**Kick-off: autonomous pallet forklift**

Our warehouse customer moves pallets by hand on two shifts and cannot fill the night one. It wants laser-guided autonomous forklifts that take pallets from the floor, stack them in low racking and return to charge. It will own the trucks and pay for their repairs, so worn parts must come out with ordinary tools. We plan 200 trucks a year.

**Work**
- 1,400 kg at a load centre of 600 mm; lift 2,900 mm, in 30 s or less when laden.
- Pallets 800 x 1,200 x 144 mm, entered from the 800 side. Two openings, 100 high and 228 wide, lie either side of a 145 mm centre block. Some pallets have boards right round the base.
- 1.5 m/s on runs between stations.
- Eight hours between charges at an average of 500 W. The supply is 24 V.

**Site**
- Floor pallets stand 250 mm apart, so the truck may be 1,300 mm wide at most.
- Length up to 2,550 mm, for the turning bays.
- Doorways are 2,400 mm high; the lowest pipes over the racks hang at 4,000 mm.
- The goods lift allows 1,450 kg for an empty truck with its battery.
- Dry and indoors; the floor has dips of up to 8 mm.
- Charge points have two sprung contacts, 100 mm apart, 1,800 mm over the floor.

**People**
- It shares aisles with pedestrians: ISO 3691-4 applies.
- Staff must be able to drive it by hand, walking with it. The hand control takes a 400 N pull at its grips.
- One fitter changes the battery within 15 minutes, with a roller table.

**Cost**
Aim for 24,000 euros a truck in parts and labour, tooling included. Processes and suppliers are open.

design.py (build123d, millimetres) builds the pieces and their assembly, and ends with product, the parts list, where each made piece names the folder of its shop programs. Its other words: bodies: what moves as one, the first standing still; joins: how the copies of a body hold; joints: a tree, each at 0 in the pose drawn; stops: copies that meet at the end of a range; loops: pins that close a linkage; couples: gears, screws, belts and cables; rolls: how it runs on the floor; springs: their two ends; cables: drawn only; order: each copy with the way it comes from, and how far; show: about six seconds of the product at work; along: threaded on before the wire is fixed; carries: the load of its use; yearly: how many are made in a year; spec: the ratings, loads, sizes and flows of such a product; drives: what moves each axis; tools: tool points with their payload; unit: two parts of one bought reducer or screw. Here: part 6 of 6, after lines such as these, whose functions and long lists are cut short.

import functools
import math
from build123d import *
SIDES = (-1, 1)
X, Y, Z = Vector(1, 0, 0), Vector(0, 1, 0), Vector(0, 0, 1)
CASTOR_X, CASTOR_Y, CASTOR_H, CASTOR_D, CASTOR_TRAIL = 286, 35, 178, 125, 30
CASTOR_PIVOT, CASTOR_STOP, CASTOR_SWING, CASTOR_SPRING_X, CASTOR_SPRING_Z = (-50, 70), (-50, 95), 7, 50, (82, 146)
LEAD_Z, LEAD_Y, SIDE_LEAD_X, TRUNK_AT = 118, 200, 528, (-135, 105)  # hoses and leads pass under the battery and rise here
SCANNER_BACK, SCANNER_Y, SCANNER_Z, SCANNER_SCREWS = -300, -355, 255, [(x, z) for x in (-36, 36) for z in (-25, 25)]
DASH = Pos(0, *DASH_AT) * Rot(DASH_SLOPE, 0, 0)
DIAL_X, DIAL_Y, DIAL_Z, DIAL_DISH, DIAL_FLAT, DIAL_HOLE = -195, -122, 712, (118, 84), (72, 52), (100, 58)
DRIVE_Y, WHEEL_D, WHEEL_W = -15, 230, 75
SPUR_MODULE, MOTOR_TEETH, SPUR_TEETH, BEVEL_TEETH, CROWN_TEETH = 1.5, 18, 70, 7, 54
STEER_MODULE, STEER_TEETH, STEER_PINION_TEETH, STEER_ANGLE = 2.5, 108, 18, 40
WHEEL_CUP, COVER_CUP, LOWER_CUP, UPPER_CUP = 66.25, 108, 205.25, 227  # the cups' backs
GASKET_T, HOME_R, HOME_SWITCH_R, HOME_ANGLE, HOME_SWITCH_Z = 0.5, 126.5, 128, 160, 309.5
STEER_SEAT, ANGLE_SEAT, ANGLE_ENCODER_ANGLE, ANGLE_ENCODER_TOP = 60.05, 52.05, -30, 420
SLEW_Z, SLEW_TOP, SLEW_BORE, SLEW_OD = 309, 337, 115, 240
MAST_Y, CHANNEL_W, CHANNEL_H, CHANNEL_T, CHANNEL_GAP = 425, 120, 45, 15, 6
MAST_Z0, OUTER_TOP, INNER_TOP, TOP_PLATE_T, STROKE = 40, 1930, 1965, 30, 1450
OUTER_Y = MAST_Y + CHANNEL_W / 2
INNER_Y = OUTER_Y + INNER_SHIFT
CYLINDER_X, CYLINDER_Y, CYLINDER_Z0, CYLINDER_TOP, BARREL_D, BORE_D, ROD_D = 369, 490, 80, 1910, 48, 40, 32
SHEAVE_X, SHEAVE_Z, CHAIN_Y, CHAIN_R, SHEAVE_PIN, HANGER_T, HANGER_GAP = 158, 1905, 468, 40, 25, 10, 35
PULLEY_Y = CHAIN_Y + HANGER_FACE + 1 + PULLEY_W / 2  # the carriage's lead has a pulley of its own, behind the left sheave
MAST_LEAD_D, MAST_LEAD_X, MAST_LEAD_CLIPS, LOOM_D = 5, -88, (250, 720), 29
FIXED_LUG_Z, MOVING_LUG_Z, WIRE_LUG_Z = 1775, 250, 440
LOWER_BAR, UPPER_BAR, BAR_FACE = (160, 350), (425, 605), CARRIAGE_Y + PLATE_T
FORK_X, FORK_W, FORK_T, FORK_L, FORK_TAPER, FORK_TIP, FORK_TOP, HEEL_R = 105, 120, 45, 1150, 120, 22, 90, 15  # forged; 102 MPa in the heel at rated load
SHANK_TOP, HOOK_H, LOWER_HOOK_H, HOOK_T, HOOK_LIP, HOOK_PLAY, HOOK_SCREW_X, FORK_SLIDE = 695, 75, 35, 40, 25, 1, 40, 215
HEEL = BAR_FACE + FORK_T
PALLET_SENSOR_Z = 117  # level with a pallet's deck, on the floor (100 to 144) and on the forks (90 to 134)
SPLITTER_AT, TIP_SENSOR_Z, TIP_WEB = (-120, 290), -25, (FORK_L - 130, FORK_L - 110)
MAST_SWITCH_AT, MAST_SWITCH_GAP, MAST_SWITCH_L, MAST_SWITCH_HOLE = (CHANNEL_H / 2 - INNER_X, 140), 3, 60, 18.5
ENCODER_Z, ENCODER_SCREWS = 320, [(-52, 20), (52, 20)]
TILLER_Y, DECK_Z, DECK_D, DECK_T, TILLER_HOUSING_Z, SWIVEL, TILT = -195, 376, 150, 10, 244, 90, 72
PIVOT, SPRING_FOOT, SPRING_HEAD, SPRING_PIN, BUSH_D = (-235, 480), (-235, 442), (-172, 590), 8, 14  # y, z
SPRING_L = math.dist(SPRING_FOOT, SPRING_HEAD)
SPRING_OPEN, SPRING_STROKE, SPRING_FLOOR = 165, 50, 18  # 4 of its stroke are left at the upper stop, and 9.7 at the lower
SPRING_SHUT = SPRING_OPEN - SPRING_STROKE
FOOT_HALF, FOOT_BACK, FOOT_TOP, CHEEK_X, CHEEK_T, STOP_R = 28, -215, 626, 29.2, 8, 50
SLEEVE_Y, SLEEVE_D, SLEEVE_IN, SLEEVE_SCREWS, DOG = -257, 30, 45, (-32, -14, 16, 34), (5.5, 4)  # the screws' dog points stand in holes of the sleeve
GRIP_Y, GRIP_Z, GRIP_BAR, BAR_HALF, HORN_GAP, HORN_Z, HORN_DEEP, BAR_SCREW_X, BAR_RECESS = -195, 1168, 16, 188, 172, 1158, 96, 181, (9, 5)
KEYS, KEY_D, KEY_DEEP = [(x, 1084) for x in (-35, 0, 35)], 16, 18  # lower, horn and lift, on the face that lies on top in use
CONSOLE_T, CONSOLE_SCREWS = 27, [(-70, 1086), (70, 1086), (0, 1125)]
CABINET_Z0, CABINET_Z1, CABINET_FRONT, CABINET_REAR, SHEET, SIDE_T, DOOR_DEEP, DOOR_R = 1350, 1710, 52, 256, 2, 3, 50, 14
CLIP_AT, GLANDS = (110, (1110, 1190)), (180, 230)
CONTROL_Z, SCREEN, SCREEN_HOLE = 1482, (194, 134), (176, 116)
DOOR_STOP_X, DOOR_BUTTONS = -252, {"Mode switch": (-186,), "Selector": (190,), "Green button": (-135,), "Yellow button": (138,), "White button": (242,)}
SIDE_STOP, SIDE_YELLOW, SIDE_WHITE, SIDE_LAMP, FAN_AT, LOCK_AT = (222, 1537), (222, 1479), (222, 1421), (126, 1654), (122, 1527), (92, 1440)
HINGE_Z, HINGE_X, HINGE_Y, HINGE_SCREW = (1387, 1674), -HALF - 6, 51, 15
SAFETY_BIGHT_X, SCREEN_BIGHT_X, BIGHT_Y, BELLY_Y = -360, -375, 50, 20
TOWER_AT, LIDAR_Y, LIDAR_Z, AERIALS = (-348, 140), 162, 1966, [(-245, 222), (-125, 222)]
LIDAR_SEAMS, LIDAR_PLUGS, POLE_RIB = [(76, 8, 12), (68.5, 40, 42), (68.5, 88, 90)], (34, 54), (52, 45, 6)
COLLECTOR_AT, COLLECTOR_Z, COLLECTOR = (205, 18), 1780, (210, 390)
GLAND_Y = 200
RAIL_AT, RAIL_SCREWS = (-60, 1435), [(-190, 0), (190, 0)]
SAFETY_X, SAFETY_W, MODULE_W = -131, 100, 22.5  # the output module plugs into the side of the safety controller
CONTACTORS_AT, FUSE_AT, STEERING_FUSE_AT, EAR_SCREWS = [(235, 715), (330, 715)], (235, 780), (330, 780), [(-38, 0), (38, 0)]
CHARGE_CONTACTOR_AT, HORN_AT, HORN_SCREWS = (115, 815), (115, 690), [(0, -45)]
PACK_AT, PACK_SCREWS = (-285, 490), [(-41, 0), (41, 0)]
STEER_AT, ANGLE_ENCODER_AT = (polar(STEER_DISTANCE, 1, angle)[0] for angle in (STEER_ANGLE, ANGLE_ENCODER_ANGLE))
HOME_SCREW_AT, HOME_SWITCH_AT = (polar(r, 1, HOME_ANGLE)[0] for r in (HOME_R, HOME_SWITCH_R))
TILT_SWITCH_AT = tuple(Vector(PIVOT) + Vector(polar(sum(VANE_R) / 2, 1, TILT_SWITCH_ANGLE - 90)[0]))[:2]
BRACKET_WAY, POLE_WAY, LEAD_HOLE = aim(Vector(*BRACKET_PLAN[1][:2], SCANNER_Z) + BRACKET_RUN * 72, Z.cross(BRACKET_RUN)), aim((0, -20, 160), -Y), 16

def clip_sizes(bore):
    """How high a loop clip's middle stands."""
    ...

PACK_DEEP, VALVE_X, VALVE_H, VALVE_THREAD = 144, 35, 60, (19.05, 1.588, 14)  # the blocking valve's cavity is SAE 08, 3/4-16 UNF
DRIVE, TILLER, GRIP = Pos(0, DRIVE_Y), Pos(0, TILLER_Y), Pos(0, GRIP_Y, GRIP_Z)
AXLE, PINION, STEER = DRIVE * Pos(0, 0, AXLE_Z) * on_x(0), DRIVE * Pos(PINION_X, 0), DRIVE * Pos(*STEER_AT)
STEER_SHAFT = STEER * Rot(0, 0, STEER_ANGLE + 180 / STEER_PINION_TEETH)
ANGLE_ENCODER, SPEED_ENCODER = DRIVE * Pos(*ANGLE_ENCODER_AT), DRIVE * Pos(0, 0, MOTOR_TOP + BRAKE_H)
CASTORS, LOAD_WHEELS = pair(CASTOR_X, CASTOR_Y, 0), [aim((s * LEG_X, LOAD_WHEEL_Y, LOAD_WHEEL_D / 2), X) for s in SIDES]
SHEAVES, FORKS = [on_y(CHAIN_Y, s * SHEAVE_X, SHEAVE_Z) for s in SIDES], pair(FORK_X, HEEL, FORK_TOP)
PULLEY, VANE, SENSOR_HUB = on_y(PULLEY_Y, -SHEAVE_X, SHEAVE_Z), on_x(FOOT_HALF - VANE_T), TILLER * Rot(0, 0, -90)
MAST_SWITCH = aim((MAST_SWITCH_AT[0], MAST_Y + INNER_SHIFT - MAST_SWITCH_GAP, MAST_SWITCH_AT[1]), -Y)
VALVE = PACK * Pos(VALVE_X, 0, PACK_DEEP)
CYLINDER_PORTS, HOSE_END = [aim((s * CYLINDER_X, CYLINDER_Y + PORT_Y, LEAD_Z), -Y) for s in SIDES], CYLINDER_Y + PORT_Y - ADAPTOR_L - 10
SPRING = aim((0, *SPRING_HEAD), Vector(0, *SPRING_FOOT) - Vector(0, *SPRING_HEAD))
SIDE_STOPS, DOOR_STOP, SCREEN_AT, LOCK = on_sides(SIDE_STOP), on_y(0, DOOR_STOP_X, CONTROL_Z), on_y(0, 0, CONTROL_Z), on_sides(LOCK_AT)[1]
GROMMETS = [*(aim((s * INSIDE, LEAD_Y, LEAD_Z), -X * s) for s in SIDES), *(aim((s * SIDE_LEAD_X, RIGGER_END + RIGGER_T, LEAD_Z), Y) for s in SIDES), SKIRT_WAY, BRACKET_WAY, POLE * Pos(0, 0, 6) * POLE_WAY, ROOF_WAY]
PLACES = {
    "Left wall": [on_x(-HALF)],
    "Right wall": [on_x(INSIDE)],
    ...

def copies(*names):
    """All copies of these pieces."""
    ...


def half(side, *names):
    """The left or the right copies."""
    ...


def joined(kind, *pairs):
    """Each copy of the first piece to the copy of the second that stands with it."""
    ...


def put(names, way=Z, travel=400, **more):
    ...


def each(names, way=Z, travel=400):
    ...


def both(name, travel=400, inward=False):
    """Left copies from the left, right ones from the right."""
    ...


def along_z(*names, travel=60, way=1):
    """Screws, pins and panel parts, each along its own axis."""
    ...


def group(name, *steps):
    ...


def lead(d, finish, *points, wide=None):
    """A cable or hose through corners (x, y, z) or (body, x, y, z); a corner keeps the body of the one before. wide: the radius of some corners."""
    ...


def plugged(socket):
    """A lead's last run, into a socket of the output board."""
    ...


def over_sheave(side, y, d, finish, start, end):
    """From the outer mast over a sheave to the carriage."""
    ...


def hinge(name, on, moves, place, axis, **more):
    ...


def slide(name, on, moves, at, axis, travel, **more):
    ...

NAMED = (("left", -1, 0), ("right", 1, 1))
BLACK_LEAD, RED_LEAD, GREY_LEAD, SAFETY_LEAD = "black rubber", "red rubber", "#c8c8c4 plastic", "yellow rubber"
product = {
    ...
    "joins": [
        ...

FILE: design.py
        *joined("rests", ("Battery", "Battery floor")),
    ],
    "joints": [
        hinge("steer", "frame", "drive unit", DRIVE * Pos(0, 0, SLEW_Z + 14), Z, range=[-90, 90]),
        hinge("traction", "drive unit", "drive wheel", AXLE * Pos(0, 0, (WHEEL_CUP + COVER_CUP) / 2), X),
        hinge("pinion shaft", "drive unit", "pinion shaft", PINION * Pos(0, 0, 214), Z),
        hinge("motor rotor", "drive unit", "motor rotor", DRIVE * Pos(0, 0, 480), Z),
        hinge("steering pinion", "frame", "steering pinion", STEER * Pos(0, 0, 330), Z),
        hinge("angle pinion", "frame", "angle pinion", ANGLE_ENCODER * Pos(0, 0, 330), Z),
        slide("lift", "frame", "inner mast", (0, OUTER_Y, 270), Z, [0, STROKE]),
        slide("carriage", "inner mast", "carriage", (0, INNER_Y, 300), Z, [0, STROKE]),
        hinge("lead pulley", "inner mast", "lead pulley", PULLEY, Y),
        hinge("tiller swivel", "frame", "tiller base", TILLER * Pos(0, 0, 304), Z, range=[-SWIVEL, SWIVEL], holds_by="hand"),
        hinge("tiller tilt", "tiller base", "tiller", Pos(0, *PIVOT), X, range=[0, TILT], holds_by="hand"),  # let go, the gas spring stands it upright again
        hinge("gas spring eye", "tiller base", "gas spring tube", SPRING, X),
        slide("gas spring", "gas spring tube", "gas spring rod", tuple((SPRING * Pos(0, 0, 70)).position), -Plane(SPRING).z_dir, [math.ceil(SPRING_L - SPRING_OPEN), math.floor(SPRING_L - SPRING_SHUT)]),
        hinge("door lock", "frame", "lock cam", LOCK, X, range=[0, 90], holds_by=["Door lock-1", "Lock core-1"]),
        hinge("door", "frame", "door", Pos(HINGE_X, HINGE_Y, sum(HINGE_Z) / 2), -Z, range=[0, 168], after={"door lock": 90}, holds_by="hand"),
        *(joint for side, s, k in NAMED for joint in (
            slide(f"{side} fork", "carriage", f"{side} fork", (s * FORK_X, BAR_FACE, UPPER_BAR[1]), X * s, [0, FORK_SLIDE], holds_by=[f"Fork clamp screw-{2 * k + 1}", "Upper fork bar-1"]),
            hinge(f"{side} load wheel", "frame", f"{side} load wheel", LOAD_WHEELS[k], X),
            hinge(f"{side} castor", "frame", f"{side} castor", CASTORS[k] * Pos(0, 0, CASTOR_SPRING_Z[1] + 5), Z),
            hinge(f"{side} castor arm", f"{side} castor", f"{side} castor arm", CASTORS[k] * Pos(0, *CASTOR_PIVOT), X, range=[-CASTOR_SWING, CASTOR_SWING], holds_by="load"),
            hinge(f"{side} castor wheel", f"{side} castor arm", f"{side} castor wheel", PLACES["Castor wheel"][k], X),
            hinge(f"{side} sheave", "inner mast", f"{side} sheave", SHEAVES[k], Y))),
    ],
    "springs": [{"copy": copy, "from": [f"{side} castor arm", tuple(place.position)], "to": [f"{side} castor", (place.position.X, CASTOR_Y, CASTOR_SPRING_Z[1])]}
                for side, s, _ in NAMED for copy, place in zip(copies("Castor spring"), PLACES["Castor spring"]) if place.position.X * s > 0],
    "loops": [{"between": ["gas spring rod", "tiller"], "at": (0, *SPRING_FOOT), "axis": (1, 0, 0)}],
    "stops": [
        *({"joint": "lift", "at": at, "between": ["Cylinder rod-1", "Cylinder barrel-1"]} for at in (0, STROKE)),
        *({"joint": f"{side} fork", "at": at, "between": [f"Fork-{k + 1}", f"Fork stop screw-{2 * k + n + 1}"]} for side, _, k in NAMED for n, at in enumerate((0, FORK_SLIDE))),
        {"joint": "tiller tilt", "at": 0, "between": ["Tiller foot-1", "Tilt stop-1"]},
        {"joint": "tiller tilt", "at": TILT, "between": ["Tiller foot-1", "Tilt stop-2"]},
        *({"joint": f"{side} castor arm", "at": s * CASTOR_SWING, "between": [f"Castor arm-{k + 1}", f"Castor fork-{k + 1}"]} for side, _, k in NAMED for s in SIDES),
        *({"joint": "tiller swivel", "at": s * SWIVEL, "between": ["Deck stop-1", f"Swivel stop-{k + 1}"]} for _, s, k in NAMED),
    ],
    "couples": [
        {"follows": "pinion shaft", "drive": "traction", "ratio": CROWN_TEETH / BEVEL_TEETH, "between": ["Bevel pinion-1", "Crown wheel-1"], "unit": True},
        {"follows": "motor rotor", "drive": "pinion shaft", "ratio": -SPUR_TEETH / MOTOR_TEETH, "between": ["Traction rotor-1", "Spur wheel-1"]},
        {"follows": "steering pinion", "drive": "steer", "ratio": -STEER_TEETH / STEER_PINION_TEETH, "between": ["Steering pinion-1", "Steering gear-1"]},
        {"follows": "angle pinion", "drive": "steer", "ratio": -STEER_TEETH / STEER_PINION_TEETH, "between": ["Angle pinion-1", "Steering gear-1"]},
        {"follows": "carriage", "drive": "lift", "ratio": 1, "cable": True},  # the chains double the cylinders' stroke
    ],
    "drives": [
        {"joint": "traction", "by": ["Traction motor-1", "Traction rotor-1"], "rated": 170, "peak": 600, "speed": 750, "brake": True},  # 6 N m x 30
        {"joint": "steer", "by": ["Steering motor-1", "Steering motor shaft-1"], "rated": 180, "peak": 400, "speed": 60},  # 32 N m x 6
        {"joint": "lift", "by": ["Cylinder barrel-1", "Cylinder rod-1"], "rated": 36000, "peak": 38000, "speed": 56, "brake": True},  # two bores of 40 at 150 bar, relief at 160; the check valve holds
    ],
    "tools": [{"on": fork, "at": (s * FORK_X, HEEL + 600, FORK_TOP), "payload_kg": 700} for s, fork in zip(SIDES, copies("Fork"))],  # 1,400 kg on the pair
    "carries": [{"on": copies("Fork"), "newtons": 13730}],
    "rolls": {"along": (0, -1, 0), "driven_by": "traction",
              "wheels": [["traction", "Drive tyre-1"], *([f"{side} {wheel.lower()}", f"{wheel}-{k + 1}"] for side, _, k in NAMED for wheel in ("Load wheel", "Castor wheel"))]},
    "spec": {"grams": 1200000, "size": [1180, 2282, 2129], "volts": 24, "watts": 500, "run_hours": 8, "loads": [{"joint": "tiller tilt", "newtons": 400}],
             "flows": [{"of": "oil", "bar": 160, "in": (s * CYLINDER_X, HOSE_END + 5, LEAD_Z), "out": (s * CYLINDER_X, CYLINDER_Y, LEAD_Z + 12), "bore": 6} for s in SIDES]},
    # Supply rails; every return runs to the traction controller's B- stud and on to the battery
    #   24 V, 250 A fuse: battery, disconnect switch, fuse block, two main contactors in series; to the traction controller and the pump motor, 35 mm2.
    #   24 V, 40 A steering fuse, behind both contactors and fed by 16 mm2: steering controller, 6 mm2.
    #   24 V, 20 A fuse, ahead of the contactors: up the right post to the DC converter, 2.5 mm2 each way.
    #   24 V isolated, 10 A: DC converter, terminal row; to computer, safety controller, switch, screen, lidar, scanners, input box, output board and both controllers' logic.
    #   24 V, 100 A charge: collector, down the right post, charge contactor with its 125 A fuse, battery plug, 25 mm2. The strips are dead until the truck has docked.
    # Safety circuit: yellow leads on two channels, through the passive safety box and the yellow loom in the left post; none of it passes CAN or a motor controller
    #   Inputs of the safety controller, 20: three stop buttons, the scanner's outputs, mode switch, tilt switch and mast switch (two each), both contactors' mirror contacts, the reset buttons and the selector.
    #   Its motion monitor reads the speed, angle and tiller encoders.
    #   Outputs of the controller, 4: each contactor's coil by itself (0.6 A), and both poles of the brake coil (1.3 A).
    #   Outputs of its module, 8: both poles of the blocking valve's coil (0.8 A), and three pairs, one high and one low, that choose the scanner's field set.
    #   A stop button or the scanner drops contactors, brake and blocking valve: traction, steering and pump are cut, and the load is held whatever the lowering valve does. It takes a reset to go on.
    #   Field sets: creep, 0.7, 1.2 and 1.5 m/s straight ahead, and slow and fast in a left and in a right turn; the longest reaches 1.3 m.
    #   It holds the truck to 0.3 m/s while the mast switch is uncovered, and with the forks leading, where only the obstacle scanners and fork sensors look.
    #   Mode switch at hand: the brake lifts only while the vane covers the tilt switch. At automatic: only while it doesn't and the scanner's field is free, so pulling the tiller down stops the truck.
    #   The mode changes only at a standstill and after a reset; two like channels are a fault and a stop. The selector picks the mission, and bridges nothing.
    # Loads and inputs
    #   Traction motor: U, V, W from the traction controller, 25 mm2; its own encoder and temperature sensor in one lead to that controller.
    #   Steering motor and its encoder: steering controller.   Pump and charge contactors and horn: traction controller's outputs.
    #   Lowering valve: plus through a 5 A fuse from the pump's stud, behind both main contactors; the traction controller meters its return.
    #   Home switch, tiller head (throttle, belly button, and hold-to-run keys for lift, lower and horn), display, draw-wire encoder, fork and pallet sensors and both side scanners:
    #   input box, then the black loom in the left post to the terminal row.
    #   Tower lamps, buzzer, turn lamps and both fans: output board.   Lidar, screen and aerials: navigation computer.   CAN and the controllers' logic supply run in the right loom.
    "cables": [
        *(over_sheave(s, CHAIN_Y + y, 10, "blackened steel", [("frame", (SHEAVE_X - CHAIN_R, CHAIN_Y + y, FIXED_LUG_Z + 80), (0, 0, 1))], [("carriage", (SHEAVE_X + CHAIN_R, CHAIN_Y + y, MOVING_LUG_Z + 80), (0, 0, -1))]) for s in SIDES for y in (-5, 5)),
        # Leads to the carriage and the forks, and the encoder's wire
        lead(MAST_LEAD_D, BLACK_LEAD, (-120, 112, 642), (-120, 112, LEAD_Z + 20), (-120, 330, LEAD_Z + 20), (-6, 380, LEAD_Z), (-6, 440, LEAD_Z), (MAST_LEAD_X, 440, LEAD_Z),
             *((MAST_LEAD_X, MAST_Y + clip_sizes(MAST_LEAD_D)[0], z) for z in (200, 745)), (MAST_LEAD_X, 437, 768), (MAST_LEAD_X, 437, 1580), (CHAIN_R - SHEAVE_X, PULLEY_Y, 1680),
             ("inner mast", CHAIN_R - SHEAVE_X, PULLEY_Y, SHEAVE_Z + CHAIN_R), (-CHAIN_R - SHEAVE_X, PULLEY_Y, SHEAVE_Z + CHAIN_R),
             ("carriage", -CHAIN_R - SHEAVE_X, PULLEY_Y, 215), (-178, 560, 215), (-178, 578, 350), (-120, 578, 350), (-120, 578, 315), wide={11: CHAIN_R - 0.1, 12: CHAIN_R - 0.1}),
        lead(4, BLACK_LEAD, ("carriage", -100, 578, 265), (-100, 578, 240), (-60, 535, PALLET_SENSOR_Z), (0, 535, PALLET_SENSOR_Z), (0, BAR_FACE - 50, PALLET_SENSOR_Z)),
        *(lead(4, BLACK_LEAD, ("carriage", -128 + 8 * s, 578, 265), (-128 + 8 * s, 560, 200), (-128 + 8 * s, 560, 135), (s * 212, 560, 135), (s * 212, 560, 105), (f"{side} fork", s * FORK_X, 560, 105), (s * FORK_X, 560, FORK_TOP + TIP_SENSOR_Z),
               (s * FORK_X, HEEL + TIP_WEB[1] - 46, FORK_TOP + TIP_SENSOR_Z)) for side, s, _ in NAMED),
        lead(1, "steel", (0, CHAIN_Y, ENCODER_Z + 54), ("carriage", 0, CHAIN_Y, WIRE_LUG_Z - 12)),
        # Hydraulic hoses
        lead(14, BLACK_LEAD, (-220, 116, 472), (-145, 116, 472), (-145, 104, 400), (-145, 104, LEAD_Z), (-145, 250, LEAD_Z), (-CYLINDER_X, 300, LEAD_Z), (-CYLINDER_X, HOSE_END, LEAD_Z)),
        lead(14, BLACK_LEAD, (-220, 96, 508), (-128, 96, 508), (-128, 96, LEAD_Z - 10), (-128, 250, LEAD_Z - 10), (CYLINDER_X, 290, LEAD_Z), (CYLINDER_X, HOSE_END, LEAD_Z)),
        # Power
        lead(12, RED_LEAD, (48, 225, 742), (48, 100, 742), (20, 38, 760), (20, 38, 815)),
        lead(12, RED_LEAD, (40, 35, 850), (130, 35, 850), (216, 20, 780), (216, 96, 780)),
        lead(12, RED_LEAD, (254, 96, 768), (254, 20, 768), (314, 20, 715), (314, 62, 715)),
        lead(12, RED_LEAD, (346, 62, 715), (346, 0, 715), (251, 0, 715), (251, 62, 715)),
        lead(12, RED_LEAD, (219, 62, 715), (219, 17, 715), (226, 17, 635), (226, 62, 635)),
        lead(12, RED_LEAD, (219, 62, 715), (219, -20, 715), (120, -75, 790), (-270, -50, 790), (-270, -5, 740), (-270, -5, 695)),
        lead(12, BLACK_LEAD, (72, 225, 742), (72, 70, 742), (160, -30, 690), (252, -30, 635), (252, 62, 635)),
        lead(12, BLACK_LEAD, (252, 62, 635), (252, -50, 635), (120, -95, 770), (-300, -60, 770), (-300, 60, 785), (-300, 60, 720)),
        *(lead(10, "orange rubber", (278 + 26 * k, 62, 635), (278 + 26 * k, -15 - 14 * k, 635), (120, -15 - 14 * k, 735), (22 * k - 22, -15 - 14 * k, 735), ("drive unit", 22 * k - 22, 76, 700), (22 * k - 22, 76, 596)) for k in range(3)),
        lead(8, RED_LEAD, (219, 62, 715), (219, -15, 715), (311, -15, 780), (311, 96, 780)),
        lead(6, RED_LEAD, (349, 96, 780), (349, 57, 780), (372, 40, 700), (365, 40, 520), (264, 40, 480), (264, 79, 480)),
        lead(6, BLACK_LEAD, (238, 79, 480), (238, 30, 480), (252, 20, 635), (252, 62, 635)),
        *(lead(6, "orange rubber", (x, 79, 480), (x, 20 + 4 * s, 480), (180, 40 + 4 * s, 620), (STEER_AT[0], 86 + 8 * s, 620), (STEER_AT[0], 86 + 8 * s, 572)) for x, s in ((292, 1), (318, -1))),
        *(lead(10, finish, (x, GLAND_Y, COLLECTOR_Z), (x, GLAND_Y, 1660), (329 + 12 * k, 156, 1640), (329 + 12 * k, 156, 1290), (382, 104.5 + 11 * k, 1230), (382, 104.5 + 11 * k, 830), *end)
          for k, (x, finish, end) in enumerate(zip(GLANDS, (RED_LEAD, BLACK_LEAD), ([(310, 15, 822), (131, 15, 815), (131, 70, 815)], [(320, 70, 835), (200, 55, 830), (150, 50, 760), (66, 50, 754), (66, 225, 750)])))),
        lead(10, RED_LEAD, (99, 70, 815), (99, 25, 815), (54, 25, 754), (54, 225, 750)),
        lead(4, RED_LEAD, (254, 96, 794), (254, 78, 794), (300, 78, 812), (369.5, 100, 812), (369.5, 106, 860), (369.5, 106, 1230), (324, 146, 1290), (324, 146, 1400), (200, 150, 1422), (104, 150, 1422), (104, 186, 1422)),
        lead(4, BLACK_LEAD, (252, 62, 635), (252, 40, 635), (380, 50, 660), (373, 101.5, 800), (373, 101.5, 1230), (323, 151, 1290), (323, 151, 1395), (200, 156, 1416), (96, 156, 1416), (96, 186, 1416)),
        # Safety circuit under the hood: contactors, brake, encoders, scanner, blocking valve and mast switch to the safety box
        *(lead(4, SAFETY_LEAD, (x, 92 - 8 * k, z - 26), (x, 92 - 8 * k, 672), (45, 92 - 8 * k, 672), (25, 128 - 14 * k, 672), (5, 128 - 14 * k, 672)) for k, (x, z) in enumerate(CONTACTORS_AT)),
        lead(5, SAFETY_LEAD, ("drive unit", 26, 43, 625), (34, 62, 625), (34, 62, 705), ("frame", 5, -5, 722), (-10, 60, 750), (-10, 102, 750)),
        lead(5, SAFETY_LEAD, ("drive unit", 0, DRIVE_Y + 29, 663), (0, 40, 663), (0, 40, 705), ("frame", -12, -8, 720), (-35, 60, 745), (-35, 102, 745)),
        lead(5, SAFETY_LEAD, *((ANGLE_ENCODER_AT[0], ANGLE_ENCODER_AT[1] + DRIVE_Y, z) for z in (ANGLE_ENCODER_TOP, 610)), (140, 20, 636), (60, 122, 615), (-10, 122, 615), (-10, 122, 642)),
        lead(7, SAFETY_LEAD, (-51, -335, SCANNER_Z), (-154, -335, SCANNER_Z), (-114, -180, SCANNER_Z), (-206, -150, SCANNER_Z), (-206, -40, 285), (-206, -40, 675), (-150, 72, 675), (-62, 76, 675), (-62, 102, 675)),

        lead(5, SAFETY_LEAD, *((VALVE.position.X, VALVE.position.Y - reach, PACK_AT[1]) for reach in (VALVE_H, VALVE_H + 24)), (-228, -84, 560), (-228, -40, 655), (-155, 72, 655), (-48, 80, 655), (-48, 102, 655)),
        lead(5, SAFETY_LEAD, *((MAST_SWITCH_AT[0], y, MAST_SWITCH_AT[1]) for y in (MAST_SWITCH.position.Y - MAST_SWITCH_L, 330)), (-155, 262, MAST_SWITCH_AT[1]), (-155, 215, LEAD_Z + 10), (-155, 122, LEAD_Z + 10),
             (-155, 122, 380), (-62, 128, 520), (-62, 128, 642)),
        # Signals under the hood
        lead(6, GREY_LEAD, (208, 105, 600), (180, 105, 600), (150, 0, 700), (0, -5, 715), ("drive unit", -31, 63, 690), (-31, 63, 596)),
        lead(4, BLACK_LEAD, (HORN_AT[0], 114, HORN_AT[1] - 38), (HORN_AT[0], 114, 628), (208, 114, 628)),
        lead(4, BLACK_LEAD, (135, 115, 789), (135, 115, 765), (175, 115, 745), (175, 115, 650), (208, 115, 650)),
        lead(6, GREY_LEAD, (300, 110, 522), (300, 110, 497)),
        lead(5, BLACK_LEAD, (PACK_AT[0] - VALVE_X, -47, PACK_AT[1]), (PACK_AT[0] - VALVE_X, -70, PACK_AT[1]), (-300, -60, 590), (-300, -5, 590), (-300, -5, 620)),
        lead(6, BLACK_LEAD, (-255, -10, 670), (-200, -10, 670), (-120, 20, 780), (170, 100, 770), (190, 105, 640), (208, 105, 640)),
        lead(5, BLACK_LEAD, (DIAL_X, -81, DIAL_Z), (DIAL_X, 20, DIAL_Z), (-160, 60, DIAL_Z), (-160, 102, DIAL_Z)),
        lead(4, BLACK_LEAD, (HOME_SWITCH_AT[0], HOME_SWITCH_AT[1] + DRIVE_Y, HOME_SWITCH_Z + 60), (HOME_SWITCH_AT[0], HOME_SWITCH_AT[1] + DRIVE_Y, 400), (-165, 60, 440), (-165, 60, 660), (-165, 102, 660)),
        *(lead(5, BLACK_LEAD, (s * SIDE_LEAD_X, 491, LEAD_Z), (s * SIDE_LEAD_X, LEAD_Y, LEAD_Z), (s * 390, LEAD_Y, LEAD_Z), (s * 335, LEAD_Y, LEAD_Z + 20), (-140 + 6 * s, LEAD_Y, LEAD_Z + 20), (-140 + 6 * s, 122, LEAD_Z + 20), (-140 + 6 * s, 122, 440), (-112 + 6 * s, 128, 540), (-112 + 6 * s, 128, 642))
          for s in SIDES),
        lead(5, BLACK_LEAD, (6, 460, ENCODER_Z - 40), (6, 460, LEAD_Z), (6, 330, LEAD_Z), (-118, 240, LEAD_Z + 8), (-118, 112, LEAD_Z + 8), (-112, 108, 400), (-104, 112, 642)),
        # Tiller
        lead(6, BLACK_LEAD, ("tiller", 0, GRIP_Y, 1148), (20, GRIP_Y, 1135), (20, GRIP_Y, 1100), (0, -184, 1030), (0, -185, 965), (0, -206, 900), (0, -243, 780), (0, SLEEVE_Y, 700), (0, SLEEVE_Y, 500), (0, SLEEVE_Y + 2, 460), (0, SLEEVE_Y + 2, 405),
             ("tiller base", 0, TILLER_Y, 410), (0, TILLER_Y, 300), ("frame", 0, TILLER_Y, 195), (-216, -145, 195), (-216, -50, 290), (-216, -50, 690), (-135, 60, 690), (-135, 102, 690)),
        *(lead(1.5, finish, ("tiller", x, GRIP_Y + 10, 1184), (x, GRIP_Y + 21, 1184), (x, GRIP_Y + 21, 1160), (x, GRIP_Y + 15, 1160)) for x, finish in ((-3, RED_LEAD), (3, BLACK_LEAD))),
        *(lead(2.5, BLACK_LEAD, ("tiller", x, GRIP_Y + CONSOLE_T - KEY_DEEP, z), (x, GRIP_Y - 9, z), (end, GRIP_Y - 9, 1112), (end, GRIP_Y - 9, GRIP_Z - 20)) for (x, z), end in zip(KEYS, (-17, 11, 17))),
        lead(3, SAFETY_LEAD, ("tiller base", CHEEK_X + 28, *TILT_SWITCH_AT), (68.5, *TILT_SWITCH_AT), (68.5, TILLER_Y, 412), (4.7, TILLER_Y, 412), (4.7, TILLER_Y, 300), ("frame", 4.7, TILLER_Y, 204), (48, -185, 204), (48, -185, 236), (37, -185, 236)),
        lead(4, SAFETY_LEAD, (-38, TILLER_Y, 236), (-90, TILLER_Y, 236), (-198, -155, 236), (-198, -30, 280), (-198, -30, 705), (-145, 75, 705), (-62, 80, 705), (-62, 102, 705)),
        # Looms up the posts
        lead(14, BLACK_LEAD, (-160, 120, 758), (-160, 120, 806), (-376, CLIP_AT[0] - 7, 806), (-376, CLIP_AT[0] - 7, 1230), (-335, 143, 1290), (-335, 143, 1400), (-270, 100, 1455), (8, 95, 1440), (8, 186, 1440)),
        lead(14, SAFETY_LEAD, (-35, 120, 758), (-35, 120, 822), (-376, CLIP_AT[0] + 7, 822), (-376, CLIP_AT[0] + 7, 1230), (-335, 157, 1290), (-335, 157, 1420), (-290, 80, 1480),
             *((SAFETY_X + SAFETY_W / 2, y, RAIL_AT[1]) for y in (70, 122))),  # the safety loom's cores part to the terminals of controller and module
        lead(10, BLACK_LEAD, (348, 105, 620), (382, 105, 620), (382, 105, 800), (371, 115.5, 860), (371, 115.5, 1230), (335, 142, 1290), (335, 142, 1420), (200, 150, 1435), (90, 150, 1435), (90, 186, 1435)),
        # Cabinet
        *(lead(4.5, GREY_LEAD, (84, 78, LIDAR_Z + z), (102 + 8 * k, 60 - 8 * k, LIDAR_Z + z), (102 + 8 * k, 60 - 8 * k, 1925 - 10 * k), (x, 100, 1876), (x, LIDAR_Y + 6, 1876), (x, LIDAR_Y + 6, 1686), (x - 10, 190, 1672), (x - 10, 190, 1655))
          for k, (z, x) in enumerate(zip(LIDAR_PLUGS, (-2.25, 2.25)))),  # the lidar's supply and data
        *(lead(3, BLACK_LEAD, (x, y, CABINET_Z1 - 10), (x, y, 1680), (-170 + 50 * k, 190, 1675), (-170 + 50 * k, 190, 1655)) for k, (x, y) in enumerate(AERIALS)),
        lead(6, BLACK_LEAD, (20, 186, 1420), (20, 100, 1420), (-200, 90, 1400), (-200, 122, 1400)),
        lead(5, BLACK_LEAD, (40, 186, 1448), (40, 140, 1448), (40, 140, 1560), (-10, 140, 1560), (-10, 162, 1560)),
        *(lead(5, "blue rubber", (x, 200, 1525), (x, 200, 1485)) for x in (-112, -34)),
        lead(5, BLACK_LEAD, (60, 186, 1448), (60, 160, 1448), *plugged("Supply")),
        lead(5, GREY_LEAD, (5, 190, 1600), (60, 170, 1600), *plugged("Inputs")),
        lead(6, BLACK_LEAD, (*TOWER_AT, CABINET_Z1 - 20), (*TOWER_AT, 1665), (-250, 120, 1672), (140, 120, 1672), *plugged("Tower")),
        *(lead(4, BLACK_LEAD, (s * 380, *SIDE_LAMP), (s * 300, *SIDE_LAMP), (175 + 8 * s, 110, 1640), *plugged(f"{side.title()} lamp")) for side, s, _ in NAMED),
        *(lead(4, BLACK_LEAD, (s * 372, 122, 1566), (s * 300, 110, 1580), (198 + 5 * s, 110, 1600), *plugged(f"{side.title()} fan")) for side, s, _ in NAMED),
        *(lead(4, SAFETY_LEAD, (s * 353, y, z), (s * 325, y, z), (s * 305, 170, z), (s * 250, 95, 1490), (SAFETY_X + 30 * s, 95, 1470 - 6 * k), (SAFETY_X + 30 * s, 122, 1470 - 6 * k))
          for s in SIDES for k, (y, z) in enumerate((SIDE_STOP, SIDE_YELLOW, SIDE_WHITE))),
        *(lead(4, SAFETY_LEAD, ("door", x, 46, CONTROL_Z), (x, 62, CONTROL_Z), (x, 62, 1570), (SAFETY_BIGHT_X, BIGHT_Y, 1570),
               ("frame", SAFETY_BIGHT_X, BELLY_Y, 1385), (-340, 110, 1385), (SAFETY_X, 90, 1402), (SAFETY_X, 122, 1402))
          for x in (DOOR_STOP_X, *(x for xs in DOOR_BUTTONS.values() for x in xs))),
        lead(6, "blue rubber", ("door", -60, 38, CONTROL_Z), (-60, 62, CONTROL_Z), (-60, 62, 1600), (SCREEN_BIGHT_X, BIGHT_Y, 1610),
             ("frame", SCREEN_BIGHT_X, BELLY_Y, 1470), (-360, 75, 1470), (-340, 110, 1620), (-180, 110, 1610), (-180, 162, 1610)),
    ],
    "order": [
        *group("chassis", put("Bulkhead"), put("Battery floor", Y), put(["Battery guide", "Battery stop"], X, 800), put("Drive web", -Y), put(["Drive ledge", "Bulkhead ledge"], -Y),
               put("Castor plate", -Y), put("Left wall", -X), put("Right wall", X),
               put("Rear wall", Y), put("Skirt", -Y), both("Bumper boss"), both("Leg root"), put("Left leg", -X), put("Right leg", X), put("Wheel cheek", Y),
               both("Outrigger"), put("Gusset", -Y, 700), put("Outrigger end", Z, 900)),
        *put("@chassis"), *(step for k, place in enumerate(GROMMETS[:5]) for step in put(f"Grommet-{k + 1}", Plane(place).z_dir, 15)), *along_z("Power bush", "Trunk bush", "Lead bush", travel=15),
        *put(["Load wheel-1", "Load wheel bearings-1"], Y, 150), *put(["Load wheel-2", "Load wheel bearings-2"], Y, 150), *both("Load axle", 120), *along_z("Axle screw"),
        *(step for s in SIDES for step in put(half(s, "Castor top", "Castor fork", "Castor arm", "Castor spring", "Castor wheel"), -Z, 200)), *along_z("Castor screw"),
        *put("Slide pad", Z, 40), *along_z("Pad screw"),
        *(step for k in (1, 2) for step in put([f"Side scanner-{k}", f"Side scanner window-{k}"], Z, 120)), *along_z("Side scanner screw"),
        *group("drive plate", put("Drive plate"), put("Swivel stop", Z, 40)),
        *put("Plate shim", Z, 20), *put("@drive plate", [Z * 10, -Y * 500]), *put("Plate screw", [Z * 90, -Y * 500]), *along_z("Plate dowel"),
        *put("Safety box", -Y, 500), *along_z("Safety box screw"),
        *put(["Slewing ring outer", "Slewing ring inner"], -Z), *along_z("Slewing ring screw"),
        *group("pinion", put("Bevel pinion"), put("Pinion shim", Z, 100), put(["Pinion bearing cone-1", "Pinion bearing cup-1"], Z, 100), put("Bearing spacer", Z, 100), put("Cone spacer", Z, 100),
               put(["Pinion bearing cone-2", "Pinion bearing cup-2"], Z, 100)),
        *group("gearbox", put("Gear housing"), put("Pinion seal", Z, 60), put(["Wheel bearing cone", "Wheel bearing cup"], -X, 40), put("Shaft seal", -X, 30), put("Wheel shaft", -X, 130), put("Crown shim", X, 80),
               put("Crown key-1", [Z * 10, X * 70]), put("Crown key-2", [Z * -10, X * 70]), put("@pinion", Z, 140), put("Crown wheel", X, 70), put(["Wheel spacer", "Cover gasket"], X, 40), put("Housing cover", X, 50),
               along_z("Cover screw", "Oil plug", "Breather", "Grease nipple"), put(["Cover bearing cone", "Cover bearing cup"], X, 40), put("Shaft washer", X, 30), along_z("Shaft screw", "Sealing cap"),
               put("Gear floor", Z, 70), along_z("Floor screw"), put("Spur key", [X * 6, Z * 60]), put("Spur wheel", Z, 60),
               put("Spur washer", Z, 30), put("Spur nut", Z, 30), put("Steering gear", Z, 80), along_z("Gear screw", "Home screw"), put(["Drive wheel centre", "Drive tyre"], -X, 200), along_z("Wheel washer", "Wheel screw")),
        *put("@gearbox", -Z), *put("Motor adaptor", [Z * 60, -Y * 400]), *put("Adaptor screw", [Z * 90, -Y * 500]),
        *group("motor", put(["Traction motor", "Traction rotor"]), put("Brake key", X, 20), put(["Brake", "Brake disc"], Z, 100), along_z("Brake screw"),
               put(["Speed encoder", "Speed encoder hub"], Z, 50), along_z("Speed encoder screw", "Speed hub screw")),
        *put("@motor", [Z * 130, -Y * 400]), *put("Motor screw", [Z * 310, -Y * 500]),
        *group("steering drive", put(["Steering motor", "Steering motor shaft"]), put("Steering key", Plane(STEER_SHAFT).x_dir, 60), put("Steering pinion", -Z, 40), put("Steering washer", -Z, 20), along_z("Pinion screw")),
        *put("@steering drive", [Z * 100, X * 120, -Y * 500]), *put("Steering motor screw", [Z * 380, -Y * 500]), *put("Home switch", [Z * 400, -Y * 500]), *put("Home switch nut", Z, 20),
        *put(["Angle encoder", "Angle pinion"], Z, 100), *along_z("Angle encoder screw"),
        *group("power pack", put("Power pack"), put("Oil tank", -Z, 30), put(["Tank screw-1", "Tank screw-3"], [-Z * 17, Y * 60]), put(["Tank screw-2", "Tank screw-4"], [-Z * 17, -Y * 60]),
               put("Hose fitting", X, 20), put("Blocking valve", -Y, 20)), *put("@power pack", [Z * 145, -Y * 500]), *along_z("Pump screw"),
        *group("power panel", put("Power panel"), put(["Traction controller", "Steering controller", "Main contactor", "Fuse block", "Steering fuse"], -Y, 100), along_z("Power unit screw")),
        *put("@power panel", -Y, 500), *put(["Input box", "Charge contactor", "Horn"], -Y, 500), *along_z("Panel screw", "Input box screw", "Contactor screw", "Horn screw"),
        *put("Disconnect switch", [Plane(DASH).z_dir * -30, -Y * 400]), *along_z("Disconnect knob"),
        *group("outer mast", put("Top tie"), put("Anchor lug", Y), put("Lifting eye"), put("Left outer channel", -X), put("Right outer channel", X), put("Outer tie", -Y),
               both("Mast lug"), both("Screw lug"), both("Cylinder foot"), both("Cylinder collar"), both("Cylinder guard")),
        *put("@outer mast", Z, 2000), *put("Mast screw", [-Y * 130, Z * 1900]), *along_z("Mast dowel"),
        *put("Draw-wire encoder", Y, 200), *along_z("Encoder screw", "Lead clip", "Lead clip screw"), *put("Lead gland-1", Z, 30),
        *put("Mast switch", Y, 80), *put("Mast switch nut-1", -Y, 60), *put("Mast switch nut-2", Y, 15),
        *group("inner mast", put("Inner tie"), both("Inner channel"), along_z("Mast stub", "Mast roller", "Mast pad shim", "Mast thrust pad")),
        *put("@inner mast", Z, 2000),
        *(step for side, s, _ in NAMED for step in group(f"{side} fork", put(half(s, "Fork")), put(half(s, "Fork hook", "Lower fork hook"), -Y), put(half(s, "Fork sensor"), Y, 170), put(half(s, "Fork sensor nut"), Y, 160))),
        *group("carriage", put("Lower fork bar"), put("Roller plate", -Y), put("Upper fork bar", Y), put("Wire lug", -Y), put("Chain lug", -Y),
               along_z("Carriage stub", "Carriage roller", "Carriage pad shim", "Carriage thrust pad", "Pallet sensor", "Pallet sensor nut"), put("Lead gland-2", Z, 30),
               put("Wire end", -Z, 30), put("Sensor splitter", -Y), along_z("Splitter screw"), put("@left fork", -X), put("@right fork", X), along_z("Fork stop screw", "Fork clamp screw"),
               put(["Moving anchor nut-1", "Moving anchor nut-2"], -Y, 80), put("Moving chain anchor", Z, 400), put(["Moving anchor nut-3", "Moving anchor nut-4"], -Z, 90)),
        *put("@carriage", Z, 2000),
        *put(["Fixed anchor nut-1", "Fixed anchor nut-2"], Z, 200), *put("Fixed chain anchor", Z, 300), *put(["Fixed anchor nut-3", "Fixed anchor nut-4"], -Z, 90),
        *(step for k in (1, 2) for step in put([f"Cylinder barrel-{k}", f"Cylinder rod-{k}"], Z, 2000)), *along_z("Barrel screw"), *along_z("Bleed screw", travel=12),
        *put("Port adaptor", [-Y * 80, -Z * 150]), *put("Hose nut", [-Y * 15, -Z * 150]),
        *(step for _, s, k in NAMED for step in group(f"sheave {k + 1}", put(half(s, "Sheave")), put(half(s, "Sheave bearing inner", "Sheave bearing outer"), -Y, 40),
                                                      put(f"Sheave washer-{2 * k + 1}", Y, 20), put(f"Sheave washer-{2 * k + 2}", -Y, 20))),
        *(step for _, s, k in NAMED for step in group(f"sheave pin {k + 1}", put(half(s, "Sheave pin")), put(half(s, "Pin flag"), -Y, 20))),
        *group("mast head", put("Top plate"), put("Sheave hanger", -Z, 100), put("@sheave 1", -Z, 120), put("@sheave 2", -Z, 120),
               put("@sheave pin 1", -Y, 120), put("@sheave pin 2", -Y, 120), put(["Lead pulley", "Pulley hub"], Y, 40), along_z("Flag screw", "Pulley screw")),
        *put("@mast head", Z, 200), *along_z("Top plate screw", "Rod screw"),
        *put("Mast guard", [-Y * 30, Z * 100, -Y * 600]), *along_z("Guard washer", "Guard screw"),
        *put("Battery", -X, 1000), *put("Battery plug", Z, 250), *along_z("Plug screw"), *put("Battery clamp", -X, 300), *along_z("Clamp screw"), *put("Battery lid", [Z * 130, -Y * 700]), *along_z("Lid screw"),
        *group("tiller bearing", put("Tiller housing"), put(["Tiller bearing inner-1", "Tiller bearing outer-1"], -Z, 30), put(["Tiller bearing inner-2", "Tiller bearing outer-2"], Z, 30)),
        *put("@tiller bearing", -Z), *along_z("Tiller housing screw"), *put("Foot cover", -Y, 150), *along_z("Foot cover screw"),
        *group("tiller foot", put("Tiller foot"), along_z("Pivot bush"), put("Upper foot grommet", Z, 130), put("Lower foot grommet", -Z, 20),
               put(["Gas spring tube", "Gas spring rod"], Y, 150), along_z("Spring foot pin", travel=70), along_z("Tilt vane", "Vane screw")),
        *group("keys", put("Console back"), along_z("Head key", "Key nut", travel=30)),
        *group("tiller head", put("Grip bar"), put(["Throttle", "Butterfly"], X), along_z("Throttle screw"), both("Grip", 150), put("Console front", -Y, 60), put("Belly button", Y, 80), put("@keys", Y, 60), along_z("Console screw")),
        *group("tiller", put("Tiller spindle"), put("Tiller deck", Z, 40), put("Tiller cheek", Z, 60), put("Tilt stop", Y, 100), put("Deck stop", -Z, 40), put("@tiller foot", Z, 300), along_z("Pivot pin", "Spring head pin", travel=100),
               along_z("Pivot circlip", "Tilt switch", "Tilt switch nut"), put("Tiller shroud", Z, 320), along_z("Shroud screw")),
        *put("@tiller", [Z * 160, -Y * 400]), *put("Spindle circlip", -Z, 300), *put(["Tiller sensor", "Tiller sensor hub"], -Z, 300), *along_z("Tiller sensor screw", "Sensor hub screw"),
        *group("bumper", put("Bumper band"), put("Bumper sill", -Z, 60), put("Bumper floor", -Z, 60), put("Scanner bracket", Y), put("Bumper deck", Z, 60), put("Grommet-6", Plane(BRACKET_WAY).z_dir, 15), put(["Safety scanner", "Safety scanner window"], [-Y * 2, -Z * 300]), along_z("Scanner screw")),
        *put("@bumper", -Y, 700), *along_z("Bumper screw"),
        *group("hood", put("Hood"), put("Hood tab", Y, 60), put(["Display", "Display window", "Display gasket"], -Y, 100)),
        *put(["Hood washer-1", "Hood washer-2"]), *put("@hood", [Z * 5.5, -Y * 500]), *put(["Hood washer-3", "Hood washer-4"]), *along_z("Hood screw"),
        *put("Tiller sleeve"), *put("Tiller arm"), *along_z("Sleeve screw"), *put("@tiller head"), *along_z("Bar screw"),
        *put("Left lower post", -X), *put("Right lower post", X), *along_z("Post screw"),
        *put(["Left upper post", "Right upper post"], Z, 1200), *along_z("Lap screw", "Loom clip", "Clip screw"),
        *group("tray", put("Tray"), put("Tray bar", -Z, 80)), *put("@tray", Z, 800), *along_z("Tray screw"),
        *group("lidar", put("Pole foot"), put("Lidar pole"), put("Lidar plate"), put("Pole rib", -Y, 80), put("Grommet-7", -Y, 15), put(["Lidar", "Lidar window", "Lidar cap"]), along_z("Lidar screw")),
        *group("collector", put("Collector bracket"), put(["Collector carrier", "Collector plate", "Collector strip"], Z, 60), along_z("Collector screw")),
        *group("rail", put("Mounting rail"), each(["DC converter", "Safety controller", "Safety output module", "Ethernet switch", "Terminal row"], X, 450)),
        *group("cabinet", put("Cabinet shell"), put(["Mounting plate", "Roof doubler"], -Y), put("Left cabinet side", -X), put("Right cabinet side", X), put("Hinge pad", -Y, 60)),
        *put("@cabinet", Z, 800), *along_z("Cabinet screw", "Loom bush"), *put("Grommet-8", -Z, 15),
        *put("@lidar"), *put("@collector"), *along_z("Pole screw", "Bracket screw", "Aerial"), *put("Bracket nut", Z, 15), *put("Aerial nut", -Z, 15),
        *put(["Tower base", "Green lamp", "Orange lamp", "Red lamp", "Buzzer"]), *along_z("Amber lamp", "Cable gland", travel=30), *put(["Door lock", "Lock core"], X, 60), *along_z("Panel nut", travel=30, way=-1), *put("Lock cam", -X, 30),
        *put("Fan", -Y), *along_z("Fan grille", "Fan screw", "Stop legend", "Side legend plate", "Stop button", "Side yellow button", "Side white button"), *along_z("Side contact block", travel=25, way=-1),
        *put("@rail", -Y), *put("Navigation computer", -Y), *along_z("Rail screw", "Computer screw", "Board standoff"), *put("Output board", -Y), *along_z("Board screw"),
        *group("door", put("Door"), put("Door cap", Y, 100), put(["Door keeper", "Door hinge pad"], Y, 60), put(["Touch screen", "Screen bezel", "Screen glass"], -Y, 80), put("Screen clamp", Y, 80),
               along_z("Door stop legend", "Door legend plate", "Door stop button", *DOOR_BUTTONS), along_z("Door contact block", way=-1)),
        *put("@door", [Z * 14, -Y * 300]),
        *(step for k in (1, 2) for step in put([f"Hinge frame leaf-{k}", f"Hinge door leaf-{k}"], -X, 40)), *along_z("Frame hinge screw", "Door hinge screw"),
    ],
    "show": [
        {"move": {"traction": -300}, "seconds": 1.2},
        {"move": {"lift": STROKE}, "seconds": 2},
        {"move": {"lift": 100}, "seconds": 1.6},
        {"move": {"traction": 150}, "seconds": 1.2},
        {"move": {"steer": 60, "tiller swivel": 40, "tiller tilt": 45}, "seconds": 1},
        {"move": {"steer": 0, "tiller swivel": 0, "tiller tilt": 0, "lift": 0}, "seconds": 1},
    ],
}
